**Kick-off: zero-clearance wood-burning fireplace**

Builders of timber-framed houses want a real wood fire without a masonry hearth. We will offer a wood-burning fireplace with a glass door that is built straight into a framed enclosure. Plan for about 1,000 a year, at a middle price.

**Fitting in**
- Framing may be closed right up to the unit. It will be tested to UL 127.
- Overall, with everything that sticks out: at most 1,250 wide, 850 deep and 1,300 mm high, including any base it needs.
- At most 200 kg.
- Installers use 152 mm (6 in) flue, 102 mm (4 in) outside-air duct and 203 mm (8 in) hot-air duct. The chimney has its own support.
- The houses are tight, so the fire may not draw its air from the room.

**The fire**
- About 8 kW into the house, with no electricity needed.
- Takes 400 mm logs laid crosswise.
- A clear view of at least 550 x 230 mm, and glass that stays clean.
- Smoke within the emission limits for wood heaters, on a low fire too. The burning rate must turn down to a third.

**In use**
- The door opens at least 90 degrees. It takes no more than 60 N at the handle, and the air control no more than 20 N.
- Bare hands should be able to work both at full fire.
- Worn floor and wall lining and the air control must come out from the front, with the unit built in.

**Making it**

We are a stove maker with cutting, folding, welding, machining and painting in house. Around us are the usual foundries, moulders, platers, spring makers, and glass, refractory and fastener suppliers.

# The design

## What the brief asks of the heat

The window cannot deliver 8 kW alone. Through 638 x 286 mm that is 8 / 0.182 = 44 kW/m2, the radiation of a black surface at about 665 C with perfectly clear glass. A charge that burns down does not hold that. I plan for about 6 kW to leave in moving room air. At an estimated 0.055 kg/s, that air warms by 6,000 / (0.055 x 1,005) = about 110 K. The same air keeps the timber cool.

The other load case is the door seal. The rope runs 2 x (670 + 360) = 2,060 mm. At 0.5 N/mm it pushes back with 1,030 N, half of it on the latch side.

## Main choices

| Question | Chosen | Rejected, and why |
|---|---|---|
| Protecting the timber | Firebox in a ventilated jacket, with standoffs outside | Packed insulation: it protects the timber but leaves the window to deliver all 8 kW |
| Firebox | Welded 3 mm steel, about 32 kg | 6 mm castings: about 59 kg, which takes the unit from 170 to 197 kg, plus joints to seal |
| Burning the smoke | Preheated air jets under a baffle | Catalyst: needs a bypass and regular replacement |
| Air control | One damper ahead of all the air | Separate levers: the user can starve the smoke-burning jets |
| Latch | Two hooks on one rod | One catch at mid-height: 515 N at one point, with the seal's corners 180 mm away |

## Room air around the firebox

Room air enters under the ash lip through about 802 x 31 = 25,000 mm2. It passes under and around the firebox and leaves by two 203 mm outlets in the top. Some also escapes towards the timber through the 16.5 mm gap between the top and the flue spigot, so a ring must close that gap. The jacket's sides taper 10 degrees towards the back. Beside the air channels about 75 mm stays free at mid-depth.

Shields stand between the firebox and the jacket's base and back. The firebox touches the jacket only at the feet and tabs of its two supports, and the tabs are screwed through loose holes. Folded standoffs, 176 mm high on top and 79 mm at the back, mark where timber may start. They carry no load.

## Outside air, throttled once

Outside air enters a closed box between the supports. From there it passes the damper into a flat duct under the floor and climbs one channel on each side. Part of it leaves through 24 slots above the firebox's opening, and a deflector sends it down the glass. The rest feeds four stainless tubes with 296 holes, 2,260 mm2 in all, just under the baffle. A 10 mm pilot hole feeds four jets aimed at the coals.

The damper port is a 26 degree sector between radii of 73 and 160 mm, which gives 4,600 mm2. The knob moves 2 x 94 x sin 14 = 45 mm from shut to open. A 30 mm bleed hole (707 mm2) always stays open, so a low fire keeps its air wash and jets. A 60 N wave washer holds the setting by friction: 2 x 0.3 x 60 x 15 / 94 = about 6 N at the knob.

## A door that seals and lifts off

The collar sinks 5 mm into the rope. Each hook pulls 515 / 2 = about 260 N and then passes 15 degrees beyond centre, so the rope's springback holds it shut. Each keeper sits on five 0.5 mm shims. One is taken out whenever the rope has settled.

The door weighs about 15 kg and hangs on two pins by eyes 303 mm apart, so each takes 150 x 380 / 303 = about 190 N sideways. The pins' journals are 1 mm off centre, and turning them aligns the door. Pin and door stop share one block, so their forces cancel there and do not shift it on its screws.

The glass lies between tapes and never touches metal. Slotted retainers let it be pressed on again.

## Materials and processes at 1,000 a year

This volume suits cutting and folding without dedicated dies. Only the two small mouldings and the casting need a mould or pattern.

| Pieces | Material | Process | What it asks of the shape |
|---|---|---|---|
| Firebox, ducts, supports | S235, 2 to 3 mm; face plate 6 mm | Laser, fold, MIG weld, paint | Weld lands, torch access; 6 mm where screws need thread |
| Jacket, shields, standoffs | Galvanised DX51D, 1 to 1.5 mm | Cut, fold | Corner reliefs, holes clear of bends |
| Frame, lip, trim, door | S235, 1.5 to 4 mm | Cut, fold, weld, paint | 0.75 mm play between frame, lip and trim |
| Hooks, keepers | S235, zinc plated | Laser, deburr | Play on the rod's flats |
| Handle, lugs, damper | S235 | Laser, deburr, paint | Lugs' holes free of paint |
| Hinge blocks | S235 | Mill, ream | Inside radii for the cutter |
| Lock rod, hinge pins, bush | 11SMnPb30 | Turn, mill | Chamfers, simple flats and slots |
| Knob, grip | Bakelite | Press in a mould | 1 degree of draft, no moulded threads |
| Air tubes | Stainless 304 | Saw, drill, notch | One row of holes, one set-up |
| Andiron | Cast iron | Sand cast, face, drill | 2 degrees of draft, stock on the foot |

Bought to size: 5 mm ceramic glass, refractory slabs, fibre board and blanket, rope, tapes, flue sleeve, washers and screws.

## Order of assembly

1. Weld and paint the firebox with its ducts and supports. Screw in the inlet box.
2. Fit slabs, andiron, baffle, tubes and retainers, then the insulation on the roof.
3. Set it on the base behind the lower panel. Add the back, right side and floor shield. Stop the inlet box's corner reliefs with stove silicone, the right ones through the inlet, then add the left side.
4. Lower the upper panel, posts and top on as one hood.
5. Fit frame, trim and damper from the front.
6. Build the door, fit hinges and keepers, and hang it.
7. Screw on the standoffs.

## Check against the brief

The model that follows still lacks three things, the ring round the spigot and, asked for below, the loose handle and the door's stay, and it can't be released without all three.

| Target | Verdict |
|---|---|
| 1,250 x 850 x 1,300 mm | Met: 1,106 x 731 x 1,122; 1,212 high on the 90 mm base it needs |
| 200 kg | Met: 170 kg |
| Duct sizes | Met: 153 mm flue bore, 102 mm inlet hole, outlets for 203 mm duct; the air ducts need the installer's own starting collars |
| Air not from the room | Not shown yet: the fire's air comes by the outside-air duct, but room air can leak in through the 0.5 mm play at the damper's gate; leakage to be tested, and the gate must get a seal if the fire draws room air there |
| Framing against the unit, UL 127 | To be tested, also with both hot-air ducts blocked |
| 8 kW without electricity | No fan needed; output to be tested |
| 400 mm logs | Met: 478 mm at the narrow rear |
| View 550 x 230 mm | Met: 638 x 265, as the deflector shows behind the top 21 mm; 241 high in the middle, where the andiron stands behind the lowest 24 mm |
| Clean glass, smoke limits | To be tested |
| Turn down to a third | To be tested; estimated 3.4 to 1 |
| Door opens 90 degrees | Met: 95 |
| 60 N at the handle | To be tested; estimated 55 N, a thin margin. A stiff new rope exceeds it until a shim is added under each keeper |
| 20 N at the air control | To be tested; about 6 N worked |
| Bare hands at full fire | Missed: grip and knob may reach 130 to 170 C, so a stove glove is specified. One loose handle, kept off the unit, must replace both and fit their levers. Its socket has to be worked out, to hold the latch's 8 mm lever as well as the damper's 5 mm one and leave room for the hand below the lip; its hold on them has to be tested, and it can be mislaid |
| Lining and damper out from the front | Met: the slabs, laid flat, pass under the air tubes and out of the door; the damper draws out under the lip |
| Middle price | Not costed; to be worked out for 1,000 a year before release |

Weak spots. Only the first is accepted; the others stay open, the outlets until they are tested with blocked ducts:
- The damper never shuts the air off completely.
- The gap for a finger between the grip and the frame's lower edge is about 11 mm, tight in a glove. The loose handle must take the hand clear of it.
- The open door must not be leant on, because its stops are short. People will, and with the pins only 25.5 mm in front of the frame the stops can't grow much, so a stay above the door must hold it further out. Until then this need is missed. The stay's pivots, length and hook have to be worked out in the 25 mm between the door's top screws and the frame. It must unhook for lifting the door off, and be tested, along with the hinges' screws, with a person leaning on the door's edge.
- The rope's silicone is good to 315 C, and its temperature is still to be measured. If it runs hotter, a higher-rated adhesive must replace it.
- Both outlets must be ducted to the room before the first fire. A blank left in could set the timber alight, so both holes are cut open with the rest of the top. A blocked duct could do the same, so the timber's temperature is to be tested with both ducts blocked. Without a duct, air about 110 K above the room's would blow at the timber, so the installation instructions require both ducts to be inspected before the framing is closed.

design.py (build123d, millimetres) builds the pieces and their assembly, and ends with product, the parts list, where each made piece names the folder of its shop programs. Its other words: bodies: what moves as one, the first standing still; joins: how the copies of a body hold; joints: a tree, each at 0 in the pose drawn; after: joints that move first; holds_by: the pair that keeps a setting, or hand, or load; lifts_off: kept on by its weight, or free to be pulled out; flexible: thin and springy; stops: copies that meet at the end of a range; order: each copy with the way it comes from, and how far; show: about six seconds of the product at work; set: formed after fitting; carries: the load of its use; yearly: how many are made in a year; spec: the ratings, loads, sizes and flows of such a product; turn: leaves its place by turning. Part 1 of 2:

FILE: design.py
"""Zero-clearance wood-burning fireplace: a welded firebox in a galvanised air jacket, with a glass door.

y = 0 is the face of the front panels. Pieces of the shell and the door are drawn where they stand.
"""
import math
from itertools import pairwise

from build123d import *


def sin(degrees):
    return math.sin(math.radians(degrees))


def cos(degrees):
    return math.cos(math.radians(degrees))


def tan(degrees):
    return math.tan(math.radians(degrees))


def polar(r, degrees):
    return r * cos(degrees), r * sin(degrees)


# Jacket
HEIGHT, DEPTH, HALF, TAPER = 946, 580, 456.5, 10  # HALF: to the outside of a side, at the front
SKIN, PANEL, RIM = 1, 1.5, 25
SIDE_START, SIDE_END = 4, 587  # along a side, from the front
BASE_RIMS = [(SIDE_START, 127), (149, 441), (463, 585)]
TOP_RIM = (10, 585)
FLUE_Y, FLUE_HOLE = 373, 192
OUTLET_X, OUTLET_Y, OUTLET_D = 260, 264, 203  # for 8 in hot-air duct: cut open, as a blank left in could set the timber alight
INLET_S, INLET_Z, INLET_D = 174, 95, 102  # for 4 in outside-air duct
FAN_D, FAN_S, FAN_SIDE_Z, FAN_BACK_Z = 152, 230, 441, 640  # blanks for 6 in fan duct
SLIT, BRIDGE = 2.5, 3
PILOT, THICK_PILOT, CLEAR, LOOSE = 3.2, 3.4, 4.6, 6  # for ST4.2 tapping screws; loose where they meet the weldment
SINK_HEAD = 2.24  # an ISO 10642 head, in thread diameters

# Front panels
SEAM_Z, PANEL_HALF, WRAP_TOP, WRAP_R, WRAP = 176, 455.5, 880, 6, 36
TAB_X, TAB_W, TAB_L = 430, 25, 20
FACING_PITCH, FACING_ROWS = 156.5, {850: range(6), 748: (0, 1, 2, 5)}  # pilot holes for the wall facing
POST_Z, POST_H, POST_LEG, POST_FOOT, PANEL_RETURN = 475, 890, 33, 24, 15

# Heat shields, with air on both sides
INLET_BOX_Z, SHIELD_Z, SHIELD_Y, SHIELD_LIP = 36, 62, (318, 530), 12
INLET_RETURN = 8  # these low flanges close the inlet box against the supports and the firebox floor
RELIEFS = (50, 3) * 2  # the long flanges end short, so that the punch can fold the slanting ones
BACK_SHIELD_W, BACK_SHIELD_H, BACK_SHIELD_Z, BACK_SHIELD_D = 560, 600, 440, 30

# Standoffs: they mark the distance to the timber and carry no load
VEE_SPAN, VEE_FOOT, VEE_SCREW = 53, 68, 61
TOP_VEE_X, TOP_VEE_H, TOP_VEE_W, TOP_VEE_Y, TOP_VEE_TOE, TOP_VEE_LIP = 257, 177.5, 80, 75, 32, 11
TOP_VEE_SCREWS = (-46, 31)
REAR_VEE_S, REAR_VEE_Z, REAR_VEE_H, REAR_VEE_W, REAR_VEE_SCREWS = 468, 441, 182, 76, (-25, 25)
FRONT_VEE_S, FRONT_VEE_Z, FRONT_VEE_H, FRONT_VEE_SPAN, FRONT_VEE_FOOT = 113, (262, 806), 118, 56, 71
FRONT_VEE_SCREWS = [(-64, -6.5), (-64, 6.5)]
STRAP_W = 25
HAT_X, HAT_Z, HAT_H, HAT_SPAN, HAT_FOOT, HAT_SCREW = 254, 454, 78, 51, 77, 65

# Frame, ash lip and trim
FRAME_W, FRAME_Z0, FRAME_Z1, FRAME_D, FRAME_LOW_D, FRAME_T = 851, 161, 690, 43, 40, 2
FRAME_Y, FRAME_GAP, FOLD_PLAY = 4.5, 3, 0.75  # its back lies on the firebox, and air parts it from the panels
FRAME_FACE = FRAME_Y - FRAME_T
VENT_TOP, VENT_W, VENT_WEB_X, VENT_WEB = 194, 826, 72, 12  # room air enters under the lip
LIP_Z, LIP_T, LIP_D, LIP_NOTCH = 196, 4, 73, 26
LIP_MARKS = [(168, 4), (177, 5), (187, 6)]  # growing holes mark more air
TRIM_W, TRIM_H, TRIM_Y = 920, 599, -30
TRIM_RETURN, TRIM_SCREW_Y, TRIM_SCREW_Z, TRIM_SLIDE = 24, -15, (218, 654), 8  # it slides to suit the wall facing

# Door
DOOR_W, DOOR_H, DOOR_Z, DOOR_Y, DOOR_T, DOOR_D = 791, 444, 436, -39, 4, 25
DOOR_BACK = DOOR_Y + DOOR_T
WINDOW_W, WINDOW_H, GLASS_H, GLASS_T = 638, 286, 438, 5
TAPE_T, TAPE_SQUEEZE, TAPE_W, TAPE_END = 3, 1, 25, 1.5
TAPE_LEG = (TAPE_W - GLASS_T) / 2  # folded over the glass's edge
GLASS_Y = DOOR_Y - TAPE_T + TAPE_SQUEEZE  # its back
RETAINER_T, RETAINER_LIP, RETAINER_HALF, RETAINER_END, GLASS_PITCH, GLASS_SCREW = 2, 15, 345, 15, 165.5, 14
SEAL_W, SEAL_H, ROPE_W, ROPE_H, ROPE_SQUEEZE, GROOVE_T, GROOVE_D = 670, 360, 21, 22, 5, 2, 14
AXIS_X, AXIS_Y = 380, -23  # hinge pins on the left, lock rod on the right
SWING, UNLATCH = 95, 70
LUG_T, LUG_R, LUG_FOOT, PLAY, END_PLAY = 8, 10.5, 28, 0.3, 1

# Hinges
HINGE_Z, HINGE_H, HINGE_R, HINGE_BASE, HINGE_L, HINGE_SCREW_X, HINGE_SCREW_Z = (256, 556), 27, 10, 15, 34, 25, (9, 38)
PIN_D, PIN_L, PIN_COLLAR_D, PIN_COLLAR_T, JOURNAL_D, JOURNAL_L, OFFSET = 12, 25, 16, 2, 12, 15, 1
TIP_D, TIP_L, PIN_LEAD, SPARE_LIFT = 8, 3, 3, 8  # the lower pin enters first and carries the door
PIN_PLAY, PIN_SLOT, PIN_SLOT_DEPTH, CHAMFER = 0.05, 1.5, 2, 0.5
HINGE_DEPTH, HINGE_FLANK, HINGE_FILLET = FRAME_FACE - AXIS_Y - OFFSET, 166, 8.5
STOP_H, STOP_X = 20, (AXIS_X - DOOR_W / 2) * cos(SWING) + (DOOR_Y + DOOR_D - AXIS_Y) * sin(SWING)  # the open door's edge

# Latch
ROD_D, ROD_FLATS, ROD_THREAD, SLEEVE_D, SLEEVE_WALL = 12, 9, 14, 16, 1.5
HOOK_Z, HOOK_T, HOOK_R, HOOK_TIP, HOOK_GAP, PAST_CENTRE = (252, 558), 6, 31, 36, 12, 15
TAIL_X, TAIL_W, TAIL_L, TAIL_WINDOW = 6, 5, 15, 20
SPRING_D, SPRING_WIRE, SPRING_COILS, SPRING_L, SPRING_FREE = 18, 2.5, 3.5, 20, 27.5  # its 200 N brake the rod
HANDLE_Z, HANDLE_T, HANDLE_W, HANDLE_LINE = 183, 8, 24, [(0, 0), (-35, 0), (-95, -29), (-136, -29)]
GRIP_X, GRIP_W, GRIP_H, GRIP_D, GRIP_R, GRIP_WEB, GRIP_PROUD = -122, 30, 12, 17, 3, 5, 3
GRIP_Y = HANDLE_LINE[-1][1] - (HANDLE_W - GRIP_D) / 2 + 1
ROD_Z0, ROD_Z1 = HANDLE_Z + END_PLAY, HOOK_Z[1] + HOOK_T - END_PLAY
ROD_FLAT_SPANS = [(ROD_Z0, HOOK_Z[0] + HOOK_T), (HOOK_Z[1], ROD_Z1)]
KEEPER_T, KEEPER_H, KEEPER_X, KEEPER_MOUTH, KEEPER_SCREW = 5, 48, (-12, 41), (28, 16), (26, 16)
SHIMS, SHIM_T = 5, 0.5  # a solid seat under each keeper: one is taken out as the rope settles
KEEPER_LIFT = SHIMS * SHIM_T
KEEPER_PIN_D, KEEPER_PIN_L = 8, 28
REACH = FRAME_FACE - KEEPER_LIFT - KEEPER_PIN_D / 2 - AXIS_Y  # from the rod to the keeper's pin
OVERDRAW = math.degrees(REACH * (1 - cos(PAST_CENTRE)) / (2 * AXIS_X))  # the door is drawn so much further in as the hooks pass centre

# Firebox
FACE_W, FACE_Z1, FACE_T = 844, 680, 6
BOX_Y0, BOX_Y1, BOX_HALF, BOX_TAPER, FLOOR_Z, ROOF_Z, PLATE = FRAME_Y + FACE_T, 486, 324, 7, 207, 671, 3
UNDER_Z, FLOOR_HALF, EAVE, LIGHT = FLOOR_Z - PLATE, 372, 44, 2  # LIGHT: the thinner sheet of channels and brackets
MOUTH_Z0, MOUTH_Z1, WASH_Z, WASH_SLOTS, WASH_PITCH = 280, 585, 592, 24, 26
DEFLECTOR_SLOPE, DEFLECTOR_TONGUE, DEFLECTOR_END = 38, 40, 290
SILL = [(BOX_Y0, 277), (25, 277), (48, 250), (48, FLOOR_Z)]
BOOST_D, BOOST_Y, BOOST_JETS, BOOST_JET_D, BOOST_PITCH, BOOST_Z = 10, 36, 4, 6, 110, 241  # pilot air, through the sill to the coals
CHANNEL, CHANNEL_D, CHANNEL_PORT = (20, 450), 35, (58, 198)  # along the firebox's side
WASH_WINDOW = [(26, 613), (26, 666), (94, 666)]
SUPPORT_Y, FOOT_X, FOOT_W = (101, 289), 345, 50
DUCT_W, DUCT_Y, DUCT_Z = 720, (22, 215), 188
INLET_BOX_TOP = UNDER_Z - TAPE_T + TAPE_SQUEEZE
SPIGOT_BORE, SPIGOT_TOP = 153, 954  # takes the male end of 152 (6 in) flue
TUBE_D, TUBE_WALL, TUBE_Y, TUBE_Z, TUBE_PITCH, SLOPE, JET_DIP = 22, 1.2, 120, 547, 100, 7, 15
JETS = [(95, 3.6), (67, 3.2), (67, 2.8), (67, 2.55)]  # count and size, front tube first
TUBE_OVER, TUBE_BLANK, NOTCH_W, NOTCH_L, COTTER_D, COTTER_IN = 12, 40, 5, 12.5, 3.2, 7  # room for a hot tube to grow
SLAB_TOP, SLAB_T, SLAB_L, REAR_SLAB_T, FLOOR_SLAB_T = 470, 30, 400, 32, 27
CLIP_S, CLIP_SCREW = 60, 17
PAD_D, PAD_T = 18, 6  # welded behind 3 mm plate to carry an M6 thread
BAFFLE_W, BAFFLE_L, BAFFLE_T, BLANKET_T, WEIGHT_D, WEIGHT_T = (614, 524), 372, 32, 25, 145, 6
ROOF_BLANKET_T, SLEEVE_OD, SLEEVE_H = 13, 250, 200
ANDIRON_Y, ANDIRON_W, ANDIRON_H, ANDIRON_T, DRAFT = 107, 200, 110, 16, 2
ANDIRON_FOOT, ANDIRON_SCREW, ANDIRON_SINK = (90, 12, 44), (28, 32), 16.5

# Damper
PIVOT_X, PIVOT_Y, LEVER_L, LEVER_W, NECK_W, DAMPER_T, THROW = 180, 40, 94, 20, 28, 5, 14
PORT_R, PORT_LAP, BLADE_LAP, EAR_X, BLEED_D, COVER_ARC = (73, 160), 2, 5, 64, 30, 110
BUSH_D, BUSH_FLANGE_D, BUSH_FLANGE_T = 25, 36, 5
WAVE_OD, WAVE_ID, WAVE_T, WAVE_GAP = 35, 25.3, 0.4, 1.2  # 2.09 high when free
KNOB_D, KNOB_L, KNOB_R, KNOB_WEB, MOULD_DRAFT = 19, 24, 3.5, 11, 1
DAMPER_Z = DUCT_Z - DAMPER_T
GATE_W, GATE_PLAY = 2 * ((PORT_R[1] + BLADE_LAP) * sin(THROW + PORT_LAP / 2) + END_PLAY), 0.5  # the blade passes through

HANDS = (1, -1)
X, Y, Z = Vector(1, 0, 0), Vector(0, 1, 0), Vector(0, 0, 1)
STAND = (Align.CENTER, Align.CENTER, Align.MIN)
HANG = (Align.CENTER, Align.CENTER, Align.MAX)


def half(y, out=0):
    """Half the jacket's width at y, so far outside its sides."""
    return HALF - y * tan(TAPER) + out / cos(TAPER)


def box_half(y, out=0):
    """Half the firebox's inside width at y, so far outside its walls' inner faces."""
    return BOX_HALF - (y - BOX_Y0) * tan(BOX_TAPER) + out / cos(BOX_TAPER)


def on_slant(origin, taper, hand):
    """A tapering side: x runs rearward along it, z points outward."""
    return Plane(origin, (-hand * sin(taper), cos(taper), 0), (hand * cos(taper), sin(taper), 0)).location


def on_side(hand, s, z, out=0):
    return on_slant((hand * HALF, 0, z), TAPER, hand) * Pos(s, 0, out)


def on_wall(hand, s, z, out=0):
    return on_slant((hand * BOX_HALF, BOX_Y0, z), BOX_TAPER, hand) * Pos(s, 0, out)


def on_front(x, z, y=0):
    return Pos(x, y, z) * Rot(90, 0, 0)


def on_back(x, z, y=DEPTH - SKIN):
    return Pos(x, y, z) * Rot(-90, 0, 0)


def on_tube(hand, tube, out):
    """Where a tube's axis passes through a sheet so far outside the firebox's wall."""
    _, y, z = tube.position
    return on_wall(hand, (y - BOX_Y0 - out * sin(BOX_TAPER)) / cos(BOX_TAPER), z, out)


# Places of the pieces that are drawn about their own origins
TOP_VEES = [Pos(h * TOP_VEE_X, TOP_VEE_Y, HEIGHT) for h in HANDS]
REAR_VEES = [on_side(h, REAR_VEE_S, REAR_VEE_Z) for h in HANDS]
FRONT_VEES = [on_side(h, FRONT_VEE_S, z) for h in HANDS for z in FRONT_VEE_Z]
HATS = [on_back(h * HAT_X, HAT_Z) * Rot(0, 0, 90) for h in HANDS]
POSTS = [Pos(0, 0, POST_Z) * Rot(0, turn, 0) for turn in (0, 180)]
HALVES = [Pos(0, 0, DOOR_Z) * Rot(0, turn, 0) for turn in (0, 180)]  # upper and lower, about the door's middle
INLET_GASKETS = [Pos(h * (FLOOR_HALF - INLET_RETURN / 2), sum(SUPPORT_Y) / 2, INLET_BOX_TOP) for h in HANDS]
CHANNELS = [on_wall(h, 0, (FLOOR_Z + ROOF_Z) / 2, PLATE) for h in HANDS]
ON_SLOPE = Pos(0, TUBE_Y, TUBE_Z) * Rot(-SLOPE, 0, 0)
TUBES = [ON_SLOPE * Pos(0, i * TUBE_PITCH) * Rot(90 + SLOPE + JET_DIP, 0, 0) for i in range(len(JETS))]
COTTERS = [at * Pos(box_half(at.position.Y) - COTTER_IN, 0, TUBE_D / 2) * Rot(0, 0, 90) for at in TUBES]
COVER = on_tube(1, ON_SLOPE * Pos(0, 1.5 * TUBE_PITCH), PLATE + CHANNEL_D) * Rot(0, 0, -SLOPE)
BAFFLE_START = (BOX_Y1 - TUBE_Y - (TUBE_D / 2 + BAFFLE_T + BLANKET_T) * sin(SLOPE)) / cos(SLOPE) - BAFFLE_L - PLAY
BAFFLE = ON_SLOPE * Pos(0, BAFFLE_START, TUBE_D / 2)
LEDGE_Z = TUBE_Z + TUBE_D / 2 / cos(SLOPE) - (BOX_Y1 - TUBE_Y) * tan(SLOPE)
LEDGE_NOSE = BOX_Y1 - RIM * cos(SLOPE), LEDGE_Z + RIM * sin(SLOPE)
SLAB_END = (BOX_Y1 - REAR_SLAB_T - BOX_Y0) / cos(BOX_TAPER) - PLAY
SIDE_SLABS = [on_wall(h, SLAB_END - SLAB_L / 2, (FLOOR_Z + SLAB_TOP) / 2) for h in HANDS]
CLIPS = [on_wall(1, CLIP_S, SLAB_TOP) * Rot(0, 180, 0), on_wall(-1, CLIP_S, SLAB_TOP) * Rot(180, 0, 0)]
ANDIRON = Pos(0, ANDIRON_Y, FLOOR_Z) * Rot(90, 180, 0)
PIVOT = Pos(PIVOT_X, PIVOT_Y, DAMPER_Z)
KNOB = PIVOT * Pos(0, -LEVER_L)
HINGES = [Pos(-AXIS_X, AXIS_Y + OFFSET, z) for z in HINGE_Z]
HINGE_LUG_Z = [z + HINGE_H + PIN_COLLAR_T + lead for z, lead in zip(HINGE_Z, (0, PIN_LEAD))]
ROD_LUG_Z = [HOOK_Z[0] + HOOK_T + SPRING_L, HOOK_Z[1] - LUG_T]
LUGS = [Pos(-AXIS_X, AXIS_Y, z) for z in HINGE_LUG_Z] + [Pos(AXIS_X, AXIS_Y, z + LUG_T) * Rot(0, 180, 0) for z in ROD_LUG_Z]
KEEPERS = [on_front(AXIS_X, z + HOOK_T / 2, FRAME_FACE - KEEPER_LIFT) for z in HOOK_Z]
HANDLE = Pos(AXIS_X, AXIS_Y, HANDLE_Z)
GRIP = HANDLE * Pos(GRIP_X, GRIP_Y)
ROD_ENDS = [HANDLE * Rot(180, 0, 0), Pos(AXIS_X, AXIS_Y, HOOK_Z[1] + HOOK_T)]

# Places of the screws, each on the face that its head bears on
RIM_Z, POST_S, POST_ROWS, LOW_PANEL_ROWS = 14, 25, [POST_Z + i * 140 for i in (-3, -1, 1, 3)], (55, 162)
BASE_SIDE_SCREWS = [on_side(h, s, RIM_Z, SKIN) for h in HANDS for s in (25, 205, 375, 545)]
TOP_SIDE_SCREWS = [on_side(h, 32 + 174 * i, HEIGHT - RIM_Z, SKIN) for h in HANDS for i in range(4)]
BASE_BACK_SCREWS, TOP_BACK_SCREWS = ([on_back(x, z, DEPTH) for x in (-300, 0, 300)] for z in (RIM_Z, HEIGHT - RIM_Z))
BASE_FRONT_SCREWS = [on_front(h * 203, RIM_Z) for h in HANDS]
TOP_FRONT_SCREWS = [Pos(x, 27, HEIGHT) for x in (-395, 0, 395)]
TAB_SCREWS = [Pos(h * TAB_X, 12, HEIGHT + PANEL) for h in HANDS]
CORNER_SCREWS = [on_side(h, 573, 34 + 293 * i) for h in HANDS for i in range(4)]
POST_SCREWS = [on_side(h, POST_S, z) for h in HANDS for z in POST_ROWS[1:]]
LOW_PANEL_SCREWS = [on_side(h, POST_S, z, PANEL) for h in HANDS for z in LOW_PANEL_ROWS]
SUPPORT_SCREWS = [on_side(h, s, z) for s in (87, 309) for h, z in ((1, 41), (1, 194), (-1, 41))]
INLET_SCREWS = [on_side(1, INLET_S + ds, INLET_Z + dz) for ds in (-51, 51) for dz in (-40, 40)]
SHIELD_SCREWS = [on_side(h, s, 48) for h in HANDS for s in (350, 504)]
INLET_BOX_SCREWS = [on(-290, 50, y) for on, y in ((on_front, SUPPORT_Y[0] - LIGHT), (on_back, SUPPORT_Y[1] + LIGHT))]
BACK_SHIELD_SCREWS = [on_back(h * (BACK_SHIELD_W + RIM) / 2, BACK_SHIELD_Z + v * 250) for h in HANDS for v in HANDS]
TRIM_SCREWS = [Pos(h * (FRAME_W / 2 - FRAME_T), TRIM_SCREW_Y, z) * Rot(0, -90 * h, 0) for h in HANDS for z in TRIM_SCREW_Z]
JACKET_SCREWS = (BASE_SIDE_SCREWS + TOP_SIDE_SCREWS + BASE_BACK_SCREWS + TOP_BACK_SCREWS + BASE_FRONT_SCREWS + TOP_FRONT_SCREWS
                 + TAB_SCREWS + CORNER_SCREWS + POST_SCREWS + LOW_PANEL_SCREWS + SUPPORT_SCREWS + INLET_SCREWS + SHIELD_SCREWS)
TOP_VEE_HOLES, REAR_VEE_HOLES = ([Pos(h * VEE_SCREW, y, SKIN) for h in HANDS for y in row] for row in (TOP_VEE_SCREWS, REAR_VEE_SCREWS))
FRONT_VEE_HOLES = [Pos(x, y, SKIN) for x, y in FRONT_VEE_SCREWS]
HAT_HOLES = [Pos(h * HAT_SCREW, 0, SKIN) for h in HANDS]
TOP_STANDOFF_SCREWS = [at * p for at in TOP_VEES for p in TOP_VEE_HOLES]
SIDE_STANDOFF_SCREWS = [at * p for at in REAR_VEES for p in REAR_VEE_HOLES] + [at * p for at in FRONT_VEES for p in FRONT_VEE_HOLES]
BACK_STANDOFF_SCREWS = [at * p for at in HATS for p in HAT_HOLES]
STANDOFF_SCREWS = TOP_STANDOFF_SCREWS + SIDE_STANDOFF_SCREWS + BACK_STANDOFF_SCREWS
COVER_HOLES = [Pos(h * TUBE_PITCH, 0, LIGHT) for h in HANDS]
COVER_SCREWS = [COVER * p for p in COVER_HOLES]
CLIP_SCREWS = [at * Pos(0, CLIP_SCREW, LIGHT) for at in CLIPS]
FRAME_SCREWS = [on_front(h * 365, DOOR_Z + v * 65, FRAME_FACE) for h in HANDS for v in HANDS]  # outside the firebox's walls
HINGE_HOLES = [on_front(HINGE_SCREW_X, z, HINGE_DEPTH - HINGE_BASE) for z in HINGE_SCREW_Z]
HINGE_SCREWS = [at * p for at in HINGES for p in HINGE_HOLES]
SET_SCREW = Pos((PIN_D - PIN_PLAY) / 2 + 5, 0, HINGE_H / 2) * Rot(0, 90, 0)
KEEPER_HOLES = [Pos(KEEPER_SCREW[0], v * KEEPER_SCREW[1], KEEPER_T) for v in HANDS]
KEEPER_SCREWS = [at * p for at in KEEPERS for p in KEEPER_HOLES]
GLASS_HOLES = [Pos(i * GLASS_PITCH, DOOR_Y + GLASS_SCREW, DOOR_H / 2 + RETAINER_T) for i in range(-2, 3)]
GLASS_SCREWS = [at * p for at in HALVES for p in GLASS_HOLES]  # button heads, as 2 mm takes no countersink
ANDIRON_HOLES = [on_back(h * ANDIRON_SCREW[0], ANDIRON_SCREW[1], ANDIRON_FOOT[1]) for h in HANDS]
ANDIRON_SCREWS = [ANDIRON * p * Pos(0, 0, (SINK_HEAD * 6 - ANDIRON_SINK) / 2) for p in ANDIRON_HOLES]

GRIP_HOLES = [Pos(h * (GRIP_W - GRIP_D) / 2, 0, -GRIP_WEB) * Rot(180, 0, 0) for h in HANDS]
GRIP_SCREWS = [GRIP * p for p in GRIP_HOLES]
KNOB_HOLE = Pos(0, 0, -KNOB_WEB) * Rot(180, 0, 0)
PIVOT_SCREW = PIVOT * Pos(0, 0, -WAVE_GAP - BUSH_FLANGE_T) * Rot(180, 0, 0)
PADS = [*[at * Pos(0, 0, -LIGHT - PLATE - PAD_T) for at in CLIP_SCREWS],
        *[ANDIRON * p * Pos(0, 0, -ANDIRON_FOOT[1] - PLATE - PAD_T) for p in ANDIRON_HOLES],
        Pos(PIVOT_X, PIVOT_Y, DUCT_Z + PLATE)]

# Sheet-metal features
def folded(corners, t, r=None):
    """Section of a bent sheet: one face runs through the corners, and the metal lies to its left."""
    near = [Vector(c) for c in corners]
    lefts = [Z.cross(b - a).normalized() for a, b in pairwise(near)]
    far = [c + (m + n) / (1 + m.dot(n)) * t for c, m, n in zip(near, lefts[:1] + lefts, lefts + lefts[-1:])]
    with BuildSketch() as section:
        Polygon(*near, *reversed(far), align=None)
        for a, b, (m, n) in zip(near[1:], far[1:], pairwise(lefts)):
            inner, outer = (b, a) if m.cross(n).Z > 0 else (a, b)
            fillet(vertices().sort_by_distance(inner)[0], r or t)
            fillet(vertices().sort_by_distance(outer)[0], (r or t) + t)
    return section.sketch


def setback(t, lean=0, r=None):
    """From a flange's outer corner to where its bend begins."""
    return ((r or t) + t) * tan(45 + lean / 2)


def flange(a, b, up, height, t, lean=0, r=None, ears=0):
    """Edge flange with its outer corner from a to b and the plate to the left, seen from up; ears close a tray's corners."""
    along = Vector(b) - Vector(a)
    plane = Plane(a, x_dir=up.cross(along), z_dir=along)
    section = folded([polar(height, 90 - lean), (0, 0), (setback(t, lean, r) + 2 * t, 0)], t, r)
    extrude(plane * section, along.length, dir=along)
    if ears:
        with Locations(plane.location * Pos(0, 2 * t, -ears)):
            Box(t, height - 2 * t, along.length + 2 * ears, align=Align.MIN)


def tray(corners, up, heights, t, reliefs=None):
    """A plate with a flange on each edge; its outer corners run anticlockwise, seen from up. Reliefs leave them open."""
    corners = [Vector(c) for c in corners]
    extrude(offset(Face(Wire.make_polygon(corners)), -2 * t, kind=Kind.INTERSECTION, mode=Mode.PRIVATE), t, dir=up)
    for (a, b), height, relief in zip(pairwise(corners + corners[:1]), heights, reliefs or [2 * t] * len(corners)):
        inset = (b - a).normalized() * relief
        flange(a + inset, b - inset, up, height, t, ears=0 if reliefs else t - 0.2)


def symmetric(*right):
    """A polygon from the corners of its right half."""
    Polygon(*right, *[(-x, y) for x, y in reversed(right)], align=None)


def holes(places, d, depth=6):
    with Locations(*places):
        Hole(d / 2, depth)


def slots(places, d, slide, angle, depth):
    with BuildSketch() as slot:
        SlotCenterToCenter(slide, d, rotation=angle)
    for place in places:
        extrude(place * slot.sketch, depth, both=True, mode=Mode.SUBTRACT)


def knockouts(places, d):
    """Round blanks that hang by three bridges, for the installer to snip."""
    with BuildSketch() as slit:
        Circle(d / 2 + SLIT)
        with PolarLocations(d / 2, 3, 90):
            Rectangle(5 * SLIT, BRIDGE + 2 * SLIT)
        Circle(d / 2, mode=Mode.SUBTRACT)
        with PolarLocations(d / 2, 3, 90):
            Rectangle(6 * SLIT, BRIDGE, mode=Mode.SUBTRACT)
    for place in places:
        extrude(place * slit.sketch, 2 * SKIN, both=True, mode=Mode.SUBTRACT)


def door_hardware(m5, m6):
    """Holes through frame and face plate for the screws, and windows for the hooks."""
    holes(FRAME_SCREWS + KEEPER_SCREWS, m5, 20)
    holes(HINGE_SCREWS, m6, 25)
    with Locations(*[at * Pos(KEEPER_MOUTH[0]) for at in KEEPERS]):
        Box(KEEPER_MOUTH[0] + HOOK_R, 2 * HOOK_T, 25, align=(Align.MAX, Align.CENTER, Align.CENTER), mode=Mode.SUBTRACT)


# Jacket
def make_base():
    with BuildPart() as base:
        with BuildSketch():
            symmetric(*[(half(y, -SKIN), y) for y in (PANEL + 2 * SKIN, DEPTH - 2 * SKIN)])
        extrude(amount=SKIN)
        for span in BASE_RIMS:
            flange(*[on_side(1, s, 0, SKIN).position for s in span], Z, RIM, SKIN)
        mirror(about=Plane.YZ)
        flange((-HALF + 6, PANEL, 0), (HALF - 6, PANEL, 0), Z, RIM, SKIN)
        flange((half(DEPTH) - 4, DEPTH, 0), (4 - half(DEPTH), DEPTH, 0), Z, RIM, SKIN)
        holes(BASE_SIDE_SCREWS + BASE_BACK_SCREWS, CLEAR)
        holes(BASE_FRONT_SCREWS, PILOT)
    return base.part


def make_top():
    with BuildPart() as top:
        with BuildSketch(Plane.XY.offset(HEIGHT)):
            symmetric(*[(half(y, -SKIN), y) for y in (2 * PANEL, DEPTH - 2 * SKIN)])
        extrude(amount=-SKIN)
        flange(*[on_side(1, s, HEIGHT, SKIN).position for s in reversed(TOP_RIM)], -Z, RIM, SKIN)
        mirror(about=Plane.YZ)
        flange((4 - half(DEPTH), DEPTH, HEIGHT), (half(DEPTH) - 4, DEPTH, HEIGHT), -Z, RIM, SKIN)
        holes([Pos(0, FLUE_Y, HEIGHT)], FLUE_HOLE)
        holes([Pos(h * OUTLET_X, OUTLET_Y, HEIGHT) for h in HANDS], OUTLET_D)
        holes(TOP_SIDE_SCREWS + TOP_BACK_SCREWS + TOP_FRONT_SCREWS, CLEAR)
        holes(TOP_STANDOFF_SCREWS + TAB_SCREWS, PILOT)
    return top.part


def make_side(hand):
    with BuildPart() as side:
        with BuildSketch(Plane(on_side(hand, (SIDE_START + SIDE_END) / 2, HEIGHT / 2))):
            Rectangle(SIDE_END - SIDE_START, HEIGHT - 4 * SKIN)
        extrude(amount=-SKIN)
        holes(CORNER_SCREWS + POST_SCREWS + LOW_PANEL_SCREWS + SHIELD_SCREWS, CLEAR)
        holes(SUPPORT_SCREWS + INLET_SCREWS, LOOSE)
        holes(BASE_SIDE_SCREWS + TOP_SIDE_SCREWS + SIDE_STANDOFF_SCREWS, PILOT)
        if hand == 1:
            holes([on_side(hand, INLET_S, INLET_Z)], INLET_D)
        else:
            knockouts([on_side(hand, FAN_S, FAN_SIDE_Z)], FAN_D)
    return side.part


def make_back():
    y, z0, z1 = DEPTH - SKIN, 2 * SKIN, HEIGHT - 2 * SKIN
    x = half(y, -SKIN)
    with BuildPart() as back:
        with BuildSketch(Plane.XZ.offset(-y)):
            symmetric(*[(x - setback(SKIN, -TAPER), z) for z in (z0, z1)])
        extrude(amount=SKIN)
        flange((x, y, z0), (x, y, z1), -Y, RIM, SKIN, -TAPER)
        mirror(about=Plane.YZ)
        knockouts([on_back(0, FAN_BACK_Z)], FAN_D)
        holes(CORNER_SCREWS + BASE_BACK_SCREWS + TOP_BACK_SCREWS + BACK_STANDOFF_SCREWS, PILOT)
        holes(BACK_SHIELD_SCREWS, CLEAR)
    return back.part


def make_lower_panel():
    x, gap_x, gap_z = half(0, PANEL), FRAME_W / 2 + FRAME_GAP, FRAME_Z0 - FRAME_GAP
    with BuildPart() as panel:
        with BuildSketch(Plane.XZ):
            symmetric(*[(x - setback(PANEL, TAPER), z) for z in (0, SEAM_Z)], (gap_x, SEAM_Z), (gap_x, gap_z - 3 * PANEL))
        extrude(amount=-PANEL)
        flange((x, 0, SEAM_Z), (x, 0, RIM + 2), Y, WRAP - 1, PANEL, TAPER)
        mirror(about=Plane.YZ)
        flange((FRAME_GAP - gap_x, 0, gap_z), (gap_x - FRAME_GAP, 0, gap_z), Y, PANEL_RETURN, PANEL)
        holes(BASE_FRONT_SCREWS + LOW_PANEL_SCREWS, CLEAR)
    return panel.part


def make_upper_panel():
    x, z = PANEL_HALF + setback(PANEL, TAPER, WRAP_R), HEIGHT - SKIN
    gap_x, gap_z, shelf = FRAME_W / 2 + FRAME_GAP, FRAME_Z1 + FRAME_GAP, TAB_X - TAB_W / 2 - 5
    with BuildPart() as panel:
        with BuildSketch(Plane.XZ):
            symmetric((gap_x, gap_z + 3 * PANEL), (gap_x, SEAM_Z), (PANEL_HALF, SEAM_Z), (PANEL_HALF, z - 2 * PANEL))
        extrude(amount=-PANEL)
        flange((x, 0, WRAP_TOP), (x, 0, SEAM_Z), Y, WRAP, PANEL, TAPER, WRAP_R)
        with BuildSketch(*[Plane(on_side(1, WRAP + 2, row, WRAP_R)) for row in POST_ROWS[1:3]]):
            RectangleRounded(40, 26, 9)  # notches clear the sides' screws
        extrude(amount=2 * PANEL, both=True, mode=Mode.SUBTRACT)
        flange(*[(TAB_X + h * TAB_W / 2, 0, HEIGHT + PANEL) for h in (-1, 1)], Y, TAB_L, PANEL)  # tabs over the top
        mirror(about=Plane.YZ)
        flange((-shelf, 0, z), (shelf, 0, z), Y, WRAP, PANEL)  # shelf under the top
        flange((gap_x - FRAME_GAP, 0, gap_z), (FRAME_GAP - gap_x, 0, gap_z), Y, PANEL_RETURN, PANEL)
        holes(TOP_STANDOFF_SCREWS, LOOSE)
        holes([on_front((i - 2.5) * FACING_PITCH, row) for row, used in FACING_ROWS.items() for i in used] + TOP_FRONT_SCREWS, PILOT)
        holes(TAB_SCREWS, CLEAR, 2)
    return panel.part


def make_corner_post():
    x = half(PANEL, -SKIN)
    rows = POST_ROWS + [LOW_PANEL_ROWS[1], 2 * POST_Z - LOW_PANEL_ROWS[1]]
    with BuildPart() as post:
        with BuildSketch():
            add(folded([(x - POST_FOOT, PANEL), (x, PANEL), (x - POST_LEG * sin(TAPER), PANEL + POST_LEG * cos(TAPER))], PANEL))
        extrude(amount=POST_H / 2, both=True)
        holes([on_side(1, POST_S, z - POST_Z) for z in rows], PILOT)
    return post.part


def make_inlet_box():  # its corner reliefs are stopped with stove silicone
    """With the supports it leads outside air to the damper and shields the base; the firebox floor grows freely over its gaskets."""
    (front, rear), x, top = SUPPORT_Y, FLOOR_HALF - INLET_RETURN, INLET_BOX_TOP
    a, b = (Vector(half(y, -SKIN), y, INLET_BOX_Z) for y in SUPPORT_Y)
    height, inset, bend = top - INLET_BOX_Z, (b - a).normalized() * RELIEFS[1], setback(SKIN)
    with BuildPart() as box:
        corners = [(-FLOOR_HALF, front, INLET_BOX_Z), a, b, (-FLOOR_HALF, rear, INLET_BOX_Z)]
        tray(corners, Z, (RIM, height - bend) * 2, SKIN, RELIEFS)
        flange(a + inset + Z * height, b - inset + Z * height, Z.cross(inset).normalized(), 4 * SKIN, SKIN)
        with BuildSketch(Plane.XY.offset(top)):
            ends = front + bend, rear - bend
            Polygon(*[(half(y, -4 * SKIN), y) for y in ends], *[(x, y) for y in reversed(ends)], align=None)
        extrude(amount=-SKIN)
        flange((-FLOOR_HALF, rear - RELIEFS[1], top), (-FLOOR_HALF, front + RELIEFS[1], top), X, INLET_RETURN, SKIN)
        for y, way in zip(SUPPORT_Y, HANDS):  # returns on the left wall, the bottom and the roof lie on each support
            end = half(y, -SKIN) - RELIEFS[1]
            for up, line in ((X, [(-FLOOR_HALF, top - bend), (-FLOOR_HALF, INLET_BOX_Z + bend)]),
                             (Z, [(FOLD_PLAY - x, INLET_BOX_Z), (end, INLET_BOX_Z)]), (-Z, [(end, top), (x, top)])):
                flange(*[(u, y, z) for u, z in line[::way]], up, INLET_RETURN, SKIN)
        holes([on_side(1, INLET_S, INLET_Z)], INLET_D + 2)
        holes(INLET_SCREWS + INLET_BOX_SCREWS, PILOT)
    return box.part


def make_inlet_gasket():
    with BuildPart() as gasket:
        Box(INLET_RETURN, SUPPORT_Y[1] - SUPPORT_Y[0], TAPE_T, align=STAND)
    return gasket.part


def make_floor_shield():
    front, rear = [(half(y, -SKIN), y, SHIELD_Z) for y in SHIELD_Y]
    with BuildPart() as shield:
        tray([front, *[(-x, y, z) for x, y, z in (front, rear)], rear], -Z, (SHIELD_LIP, RIM) * 2, SKIN, RELIEFS)
        holes(SHIELD_SCREWS, PILOT)
    return shield.part


def make_back_shield():
    x, y = BACK_SHIELD_W / 2, DEPTH - 2 * SKIN
    right = [(x + RIM, y), (x, y), (x, y - BACK_SHIELD_D)]
    with BuildPart() as shield:
        with BuildSketch(Plane.XY.offset(BACK_SHIELD_Z)):
            add(folded(right + [(-x, y) for x, y in reversed(right)], SKIN))
        extrude(amount=BACK_SHIELD_H / 2, both=True)
        holes(BACK_SHIELD_SCREWS, PILOT)
    return shield.part


def standoff(corners, width, screws):
    with BuildPart() as strap:
        with BuildSketch(Plane.XZ):
            add(folded(corners, SKIN))
        extrude(amount=width / 2, both=True)
        holes(screws, CLEAR, 2 * SKIN)
    return strap.part


def vee(height):
    return [(-VEE_FOOT, 0), (-VEE_SPAN, 0), (0, height), (VEE_SPAN, 0), (VEE_FOOT, 0)]


def make_top_standoff():
    with BuildPart() as top:
        with Locations((0, -TOP_VEE_TOE / 2)):
            add(standoff(vee(TOP_VEE_H), TOP_VEE_W + TOP_VEE_TOE, [Pos(0, TOP_VEE_TOE / 2) * p for p in TOP_VEE_HOLES]))
        with Locations((0, -TOP_VEE_W / 2, TOP_VEE_LIP)):  # the feet run on to the front edge
            Box(2 * VEE_FOOT, TOP_VEE_W, TOP_VEE_H, align=(Align.CENTER, Align.MAX, Align.MIN), mode=Mode.SUBTRACT)
    return top.part


def make_rear_standoff():
    return standoff(vee(REAR_VEE_H), REAR_VEE_W, REAR_VEE_HOLES)


def make_front_standoff():
    return standoff([(-FRONT_VEE_FOOT, 0), (-FRONT_VEE_SPAN, 0), (0, FRONT_VEE_H), (FRONT_VEE_SPAN, 0)], STRAP_W, FRONT_VEE_HOLES)


def make_back_standoff():
    left = [(-HAT_FOOT, 0), (-HAT_SPAN, 0), (-HAT_SPAN, HAT_H)]
    return standoff(left + [(-x, z) for x, z in reversed(left)], STRAP_W, HAT_HOLES)


# Frame
def frame_corners(y, out=0):
    x, z0, z1 = FRAME_W / 2 + out, FRAME_Z0 - out, FRAME_Z1 + out
    return [Vector(-x, y, z0), Vector(x, y, z0), Vector(x, y, z1), Vector(-x, y, z1)]


def make_frame():
    with BuildPart() as frame:
        tray(frame_corners(FRAME_Y), -Y, [FRAME_Y + FRAME_D] * 4, FRAME_T)
        with Locations((0, -FRAME_LOW_D, LIP_Z)):  # set back below the lip
            Box(FRAME_W, FRAME_D, LIP_Z, align=(Align.CENTER, Align.MAX, Align.MAX), mode=Mode.SUBTRACT)
        with BuildSketch(Plane.XZ.offset(-FRAME_Y)):
            symmetric((VENT_W / 2, FRAME_Z0), (VENT_W / 2, VENT_TOP))
            with GridLocations(2 * VENT_WEB_X, 0, 2, 1):
                Rectangle(VENT_WEB, 2 * VENT_TOP, mode=Mode.SUBTRACT)
            with Locations((0, DOOR_Z)):  # round the collar
                Rectangle(SEAL_W + 14, SEAL_H + 14)
        extrude(amount=4 * FRAME_T, mode=Mode.SUBTRACT)
        door_hardware(5.5, 6.6)
        slots(TRIM_SCREWS, CLEAR, TRIM_SLIDE, 90, 2 * FRAME_T)
    return frame.part


def make_ash_lip():
    x = FRAME_W / 2 - FRAME_T - FOLD_PLAY
    with BuildPart() as lip:
        with BuildSketch():
            with BuildLine():
                ThreePointArc((-x, -FRAME_D), (0, -LIP_D), (x, -FRAME_D))
                Polyline((x, -FRAME_D), (x, FRAME_FACE), (-x, FRAME_FACE), (-x, -FRAME_D))
            make_face()
            chamfer(vertices().group_by(Axis.Y)[-1], FRAME_T)
            with Locations((AXIS_X + 1, AXIS_Y - LIP_NOTCH)):  # the lock rod swings out through this
                SlotCenterToCenter(2 * LIP_NOTCH, LIP_NOTCH, rotation=90, mode=Mode.SUBTRACT)
            fillet([v for v in vertices() if v.Y < -FRAME_D - 1 and v.X > 0], 6)
            for mark_x, d in LIP_MARKS:
                with Locations((mark_x, 14 - LIP_D)):
                    Circle(d / 2, mode=Mode.SUBTRACT)
        extrude(amount=LIP_T)
    return lip.part


def make_trim():
    """Its returns slip over the frame, and screws from inside the frame fix it."""
    corners = frame_corners(TRIM_Y, FOLD_PLAY)
    width, _, height = corners[2] - corners[0]
    deeper, shorter = 5 * PANEL, 2 * (TRIM_RETURN - PANEL)
    with BuildPart() as trim:
        with BuildSketch(Plane(on_front(0, (FRAME_Z0 + FRAME_Z1) / 2, TRIM_Y))):
            Rectangle(TRIM_W, TRIM_H)
            fillet(vertices(), 2)
            for size in ((width, height), (width + deeper, height - shorter), (width - shorter, height + deeper)):  # window, reliefs
                Rectangle(*size, mode=Mode.SUBTRACT)
        extrude(amount=-PANEL)
        for a, b in pairwise(corners + corners[:1]):
            inset = (b - a).normalized() * TRIM_RETURN
            flange(a + inset, b - inset, Y, TRIM_RETURN, PANEL)
        holes(TRIM_SCREWS, PILOT)
    return trim.part


# Firebox
def make_face_plate():
    with BuildPart() as face:
        with BuildSketch(Plane.XZ.offset(-FRAME_Y)):
            symmetric((FACE_W / 2, LIP_Z), (FACE_W / 2, FACE_Z1))
            with Locations((0, (MOUTH_Z0 + MOUTH_Z1) / 2)):
                Rectangle(WINDOW_W, MOUTH_Z1 - MOUTH_Z0, mode=Mode.SUBTRACT)
            with Locations((0, WASH_Z)), GridLocations(WASH_PITCH, 0, WASH_SLOTS, 1):  # air wash
                SlotOverall(18, FACE_T, mode=Mode.SUBTRACT)
        extrude(amount=-FACE_T)
        door_hardware(5, 6)  # tapped
    return face.part


def half_ring(width, height, t, depth):
    """Half a rectangular ring of strip, from its inside sizes; it stands from y = 0 rearward."""
    x, z = width / 2, height / 2
    with BuildPart() as ring:
        with BuildSketch(Plane.XZ):
            add(folded([(-x, 0.05), (-x, z), (x, z), (x, 0.05)], t))
        extrude(amount=-depth)
    return ring.part


COLLAR_Y = DOOR_BACK + ROPE_H - ROPE_SQUEEZE

def make_collar():
    return half_ring(SEAL_W - PLATE, SEAL_H - PLATE, PLATE, FRAME_Y - COLLAR_Y)


def make_firebox_wall():
    x = box_half(BOX_Y1)
    with BuildPart() as wall:
        with BuildSketch(Plane.XY.offset(FLOOR_Z)):
            add(folded([(-BOX_HALF, BOX_Y0), (-x, BOX_Y1), (x, BOX_Y1), (BOX_HALF, BOX_Y0)], PLATE))
        extrude(amount=ROOF_Z - FLOOR_Z)
        holes([on_tube(1, tube, PLATE / 2) for tube in TUBES], TUBE_D + 1)
        with BuildSketch(*[Plane(on_tube(-1, tube, PLATE / 2) * Rot(0, 0, -JET_DIP)) for tube in TUBES]):
            Circle((TUBE_D + 1) / 2)
            with Locations((-TUBE_D / 2, 0)):  # this tab keys the tube
                Rectangle(7, NOTCH_W - 1, mode=Mode.SUBTRACT)
        extrude(amount=PLATE, both=True, mode=Mode.SUBTRACT)
        for h in HANDS:  # from the channels to the air wash
            with BuildSketch(Plane(on_wall(h, 0, 0))):
                Polygon(*[(s, h * z) for s, z in WASH_WINDOW], align=None)
                fillet(vertices(), PLATE)
            extrude(amount=2 * PLATE, both=True, mode=Mode.SUBTRACT)
        holes(CLIP_SCREWS, 6.6)
    return wall.part

def make_floor():
    end = BOX_Y1 + 3 * PLATE
    with BuildPart() as floor:
        with BuildSketch(Plane.XY.offset(FLOOR_Z)):
            symmetric((FLOOR_HALF, BOX_Y0), (FLOOR_HALF, SUPPORT_Y[1] + 3 * PLATE), (box_half(end, EAVE), end))
        extrude(amount=-PLATE)
        with Locations(*[on_wall(h, sum(CHANNEL_PORT) / 2, FLOOR_Z, PLATE + CHANNEL_D / 2 - 1) for h in HANDS]):
            Box(CHANNEL_PORT[1] - CHANNEL_PORT[0], 4 * PLATE, CHANNEL_D - 10, mode=Mode.SUBTRACT)
        holes([Pos(0, BOOST_Y, FLOOR_Z)], BOOST_D)
        holes(ANDIRON_SCREWS, 6.6, 20)
    return floor.part


def roof_plan(front, hole):
    with BuildSketch() as plan:
        symmetric(*[(box_half(y, EAVE), y) for y in (front, BOX_Y1 + 3 * PLATE)])
        with Locations((0, FLUE_Y)):
            Circle(hole / 2, mode=Mode.SUBTRACT)
    return plan.sketch


def make_roof():
    with BuildPart() as roof:
        extrude(roof_plan(BOX_Y0, SPIGOT_BORE - PLATE), PLATE)
    return roof.part


def ring(outside, inside, height):
    with BuildPart() as tube:
        with BuildSketch():
            Circle(outside / 2)
            Circle(inside / 2, mode=Mode.SUBTRACT)
        extrude(amount=height)
    return tube.part


def make_spigot():
    return ring(SPIGOT_BORE + 2 * PLATE, SPIGOT_BORE, SPIGOT_TOP - ROOF_Z - PLATE)


def make_deflector():
    """Its tongue hangs as low as the baffle's edge and keeps the smoke in; its tail doubles the roof as far as the flue."""
    slope, lean = Plane(Pos(0, BOX_Y0, MOUTH_Z1) * Rot(DEFLECTOR_SLOPE, 0, 0)), DEFLECTOR_SLOPE - 90
    length = (ROOF_Z - MOUTH_Z1) / sin(DEFLECTOR_SLOPE)
    knee = BOX_Y0 + length * cos(DEFLECTOR_SLOPE)
    x, tongue, flat = box_half(knee + PLATE), WINDOW_W / 2 - 0.5, length - setback(PLATE, lean) - 2 * PLATE
    with BuildPart() as deflector:
        with BuildSketch(slope):
            symmetric((tongue, -DEFLECTOR_TONGUE), (tongue, 0), (box_half(BOX_Y0 + PLATE), 0), (x, flat))
        extrude(amount=-PLATE)
        flange((-x, knee, ROOF_Z), (x, knee, ROOF_Z), -slope.z_dir, PLATE, PLATE, lean)
        with BuildSketch(Plane.XY.offset(ROOF_Z)):
            symmetric(*[(box_half(y), y) for y in (knee + PLATE, DEFLECTOR_END)])
        extrude(amount=-PLATE)
    return deflector.part


def make_sill():
    """Its ends follow the walls' taper and are welded to them, so that the pilot air leaves only by the jets."""
    with BuildPart() as sill:
        with BuildSketch(Plane.YZ):
            add(folded(SILL[::-1], LIGHT))
        extrude(amount=BOX_HALF, both=True)
        for h in HANDS:
            split(bisect_by=Plane(on_wall(h, 0, 0, -PLAY)), keep=Keep.BOTTOM)
        with Locations(on_back(0, BOOST_Z, SILL[-1][0])), GridLocations(BOOST_PITCH, 0, BOOST_JETS, 1):
            Hole(BOOST_JET_D / 2, 2 * LIGHT)
    return sill.part


def make_baffle_ledge():
    with BuildPart() as ledge:
        with BuildSketch(Plane.YZ):
            add(folded([(BOX_Y1, LEDGE_Z - RIM), (BOX_Y1, LEDGE_Z), LEDGE_NOSE], LIGHT))
        extrude(amount=BAFFLE_W[1] / 2 - RIM, both=True)
    return ledge.part


def make_left_channel():
    """It feeds the tubes and the air wash; its front slopes, so that the torch reaches that seam past the face plate."""
    (start, end), toe = CHANNEL, LIGHT * cos(45)
    with BuildPart() as duct:
        with BuildSketch(Plane.XZ):
            add(folded([(end, 0), (end, CHANNEL_D), (start + CHANNEL_D, CHANNEL_D), (start + toe, toe)], LIGHT))
        extrude(amount=(ROOF_Z - FLOOR_Z) / 2, both=True)
    return duct.part


def make_right_channel():
    own = CHANNELS[0].inverse()
    with BuildPart() as right:
        add(make_left_channel())
        holes([own * on_tube(1, tube, PLATE + CHANNEL_D - LIGHT / 2) for tube in TUBES], TUBE_D + 2)  # the tubes go in here
        holes([own * p for p in COVER_SCREWS], THICK_PILOT)
    return right.part


def make_channel_cover():
    with BuildPart() as cover:
        with BuildSketch():
            SlotCenterToCenter(3 * TUBE_PITCH, 40)
        extrude(amount=LIGHT)
        holes(COVER_HOLES, CLEAR)
    return cover.part


def sector(r0, r1, start, end):
    with BuildSketch() as fan:
        with BuildLine():
            outer, inner = (CenterArc((0, 0), r, start, end - start) for r in (r1, r0))
            Line(outer @ 0, inner @ 0)
            Line(outer @ 1, inner @ 1)
        make_face()
    return fan.sketch


def make_primary_duct():
    x, (front, rear) = DUCT_W / 2, DUCT_Y
    with BuildPart() as duct:
        tray([(-x, front, DUCT_Z), (x, front, DUCT_Z), (x, rear, DUCT_Z), (-x, rear, DUCT_Z)], Z, [UNDER_Z - DUCT_Z] * 4, PLATE)
        with BuildSketch(Plane(PIVOT)):
            add(sector(*PORT_R, 90 - 2 * THROW + PORT_LAP / 2, 90 - PORT_LAP / 2))
        extrude(amount=DAMPER_T + PLATE, mode=Mode.SUBTRACT)
        holes([PIVOT], 6.6, DAMPER_T + PLATE)
        holes([Pos(0, PIVOT_Y + sum(PORT_R) / 2, DUCT_Z)], BLEED_D)  # the least air, for a clean low fire
    return duct.part


def support(y, way):
    """Room air passes between its feet, and over its low left end; feet and tabs point along way."""
    x, lean, feet = half(y, -SKIN), way * TAPER, (-FOOT_X, 0, FOOT_X)
    edge = x - setback(LIGHT, lean)
    with BuildPart() as wall:
        with BuildSketch(Plane.XZ.offset(-y)):
            Polygon((edge, RIM), (edge, UNDER_Z), (-FLOOR_HALF, UNDER_Z), (-FLOOR_HALF, SHIELD_Z), (-edge, SHIELD_Z), (-edge, RIM),
                    align=None)
            Rectangle(2 * FOOT_X, 2 * INLET_BOX_Z, mode=Mode.SUBTRACT)
            with Locations(*[(foot, SKIN + 2 * LIGHT) for foot in feet]):
                Rectangle(FOOT_W, INLET_BOX_Z, align=(Align.CENTER, Align.MIN))
        extrude(amount=-way * LIGHT)
        for foot in feet:
            flange(*[(foot + h * way * FOOT_W / 2, y, SKIN) for h in HANDS], way * Y, RIM, LIGHT)
        for h, top in ((1, UNDER_Z), (-1, SHIELD_Z)):
            flange(*[(h * x, y, z) for z in (top, RIM)[::h * way]], way * Y, RIM, LIGHT, lean)
        holes(SUPPORT_SCREWS, THICK_PILOT)
        holes(INLET_BOX_SCREWS, LOOSE)
    return wall.part


def make_front_support():
    with BuildPart() as front:
        add(support(SUPPORT_Y[0], -1))
        with BuildSketch(Plane.XZ.offset(-SUPPORT_Y[0])):
            symmetric(*[(DUCT_W / 2 + FOLD_PLAY, z) for z in (DUCT_Z, UNDER_Z)])
            fillet(vertices().group_by(Axis.Y)[0], 2 * PLATE)  # it follows the duct's bends, so that the seam closes
            with Locations((PIVOT_X, DUCT_Z)):  # the damper draws out to the front through this gate
                Rectangle(GATE_W, 2 * (DAMPER_T + GATE_PLAY))
        extrude(amount=LIGHT, mode=Mode.SUBTRACT)
    return front.part


def make_rear_support():
    return support(SUPPORT_Y[1], 1)


def make_thread_pad():
    return ring(PAD_D, 6, PAD_T)  # tapped


# Damper
def make_damper():
    gate_y = SUPPORT_Y[0] - LIGHT - PIVOT_Y
    ear_y, cover_r = (gate_y - EAR_X * sin(THROW)) / cos(THROW), math.hypot(GATE_W / 2, gate_y) - END_PLAY
    with BuildPart() as damper:
        with BuildSketch():
            with Locations((0, -LEVER_L / 2)):
                SlotCenterToCenter(LEVER_L, LEVER_W, rotation=90)
            add(sector(BUSH_D / 2, cover_r, 90 - COVER_ARC / 2, 90 + COVER_ARC / 2))  # this arc fills the gate at every setting
            symmetric((NECK_W / 2, 0), (EAR_X, ear_y - LEVER_W / 2), (EAR_X, ear_y))  # these ears stop it on the front support
            Circle(BUSH_FLANGE_D / 2 + 4)
            add(sector(PORT_R[0] - BLADE_LAP, PORT_R[1] + BLADE_LAP, 90 - THROW - PORT_LAP / 2, 90 + THROW + PORT_LAP / 2))
        extrude(amount=DAMPER_T)
        holes([Pos()], BUSH_D + PLAY)
        holes([Pos(0, -LEVER_L)], 5)  # tapped
    return damper.part


def make_pivot_bush():
    with BuildPart() as bush:
        Cylinder(BUSH_D / 2, DAMPER_T + WAVE_GAP, align=STAND)
        Cylinder(BUSH_FLANGE_D / 2, BUSH_FLANGE_T, align=HANG)
        holes([Pos()], 6.6, DAMPER_T + WAVE_GAP)
    return bush.part


def screw_seat(place, d, head_d):
    """A moulded hole and the pocket for a screw's head."""
    flare = KNOB_L * tan(MOULD_DRAFT)
    with Locations(place):
        Cone(d / 2 - flare, d / 2, KNOB_L, align=HANG, mode=Mode.SUBTRACT)
        Cone(head_d / 2, head_d / 2 + flare, KNOB_L, align=STAND, mode=Mode.SUBTRACT)


def make_damper_knob():
    with BuildPart() as knob:
        with BuildSketch():
            Circle(KNOB_D / 2)
        extrude(amount=-KNOB_L, taper=MOULD_DRAFT)
        fillet(edges().sort_by(Axis.Z)[0], KNOB_R)
        screw_seat(KNOB_HOLE, 5.8, 9)
    return knob.part


# Secondary air and lining
def tube_length(i):
    return round(2 * (box_half(TUBES[i].position.Y) + TUBE_OVER))


def jet_pitch(i):
    return round((tube_length(i) - 2 * TUBE_BLANK) / (JETS[i][0] - 1), 1)


def make_air_tube(i):
    (count, d), length = JETS[i], tube_length(i)
    with BuildPart() as tube:
        with Locations(Pos(-length / 2) * Rot(0, 90, 0)):
            add(ring(TUBE_D, TUBE_D - 2 * TUBE_WALL, length))
        with BuildSketch():
            with GridLocations(jet_pitch(i), 0, count, 1):
                Circle(d / 2)
            with Locations((-length / 2, 0)):
                SlotOverall(2 * NOTCH_L, NOTCH_W)
        extrude(amount=TUBE_D, mode=Mode.SUBTRACT)
        holes([TUBES[i].inverse() * COTTERS[i]], COTTER_D, 2 * TUBE_D)
    return tube.part


def make_cotter_pin():
    """Its legs are bent round the tube."""
    r, bend, wrap = 1.4, 1.6, TUBE_D / 2 + 1.45
    turn = math.degrees(math.asin(bend / (wrap - bend)))
    with BuildPart() as pin:
        with BuildSketch(Plane.XY.offset(1)):
            Circle(r)
            split(bisect_by=Plane.YZ.offset(0.03))
        with BuildLine(Plane.XZ):
            knee = -TUBE_D / 2 - (wrap - bend) * cos(turn)
            Line((0, 1), (0, knee))
            CenterArc((bend, knee), bend, 180, 90 + turn)
            CenterArc((0, -TUBE_D / 2), wrap, turn - 90, 30)
        sweep()
        mirror(about=Plane.YZ)
        with Locations(on_front(0, 2 * r, 1.5)):
            add(ring(4 * r, 2 * r, 3))
    return pin.part


def make_rear_slab():
    front = BOX_Y1 - REAR_SLAB_T
    with BuildPart() as slab:
        with BuildSketch():
            symmetric(*[(box_half(y) - PLATE, y) for y in (front, BOX_Y1)])
            with Locations(*[(h * x, front) for h in HANDS for x in (130, 170, 210)]):  # flutes
                Rectangle(6, 6, rotation=45, mode=Mode.SUBTRACT)
        extrude(amount=SLAB_TOP - FLOOR_Z)
    return slab.part


def make_side_slab():
    with BuildPart() as slab:
        Box(SLAB_L, SLAB_TOP - FLOOR_Z, SLAB_T, align=HANG)
    return slab.part
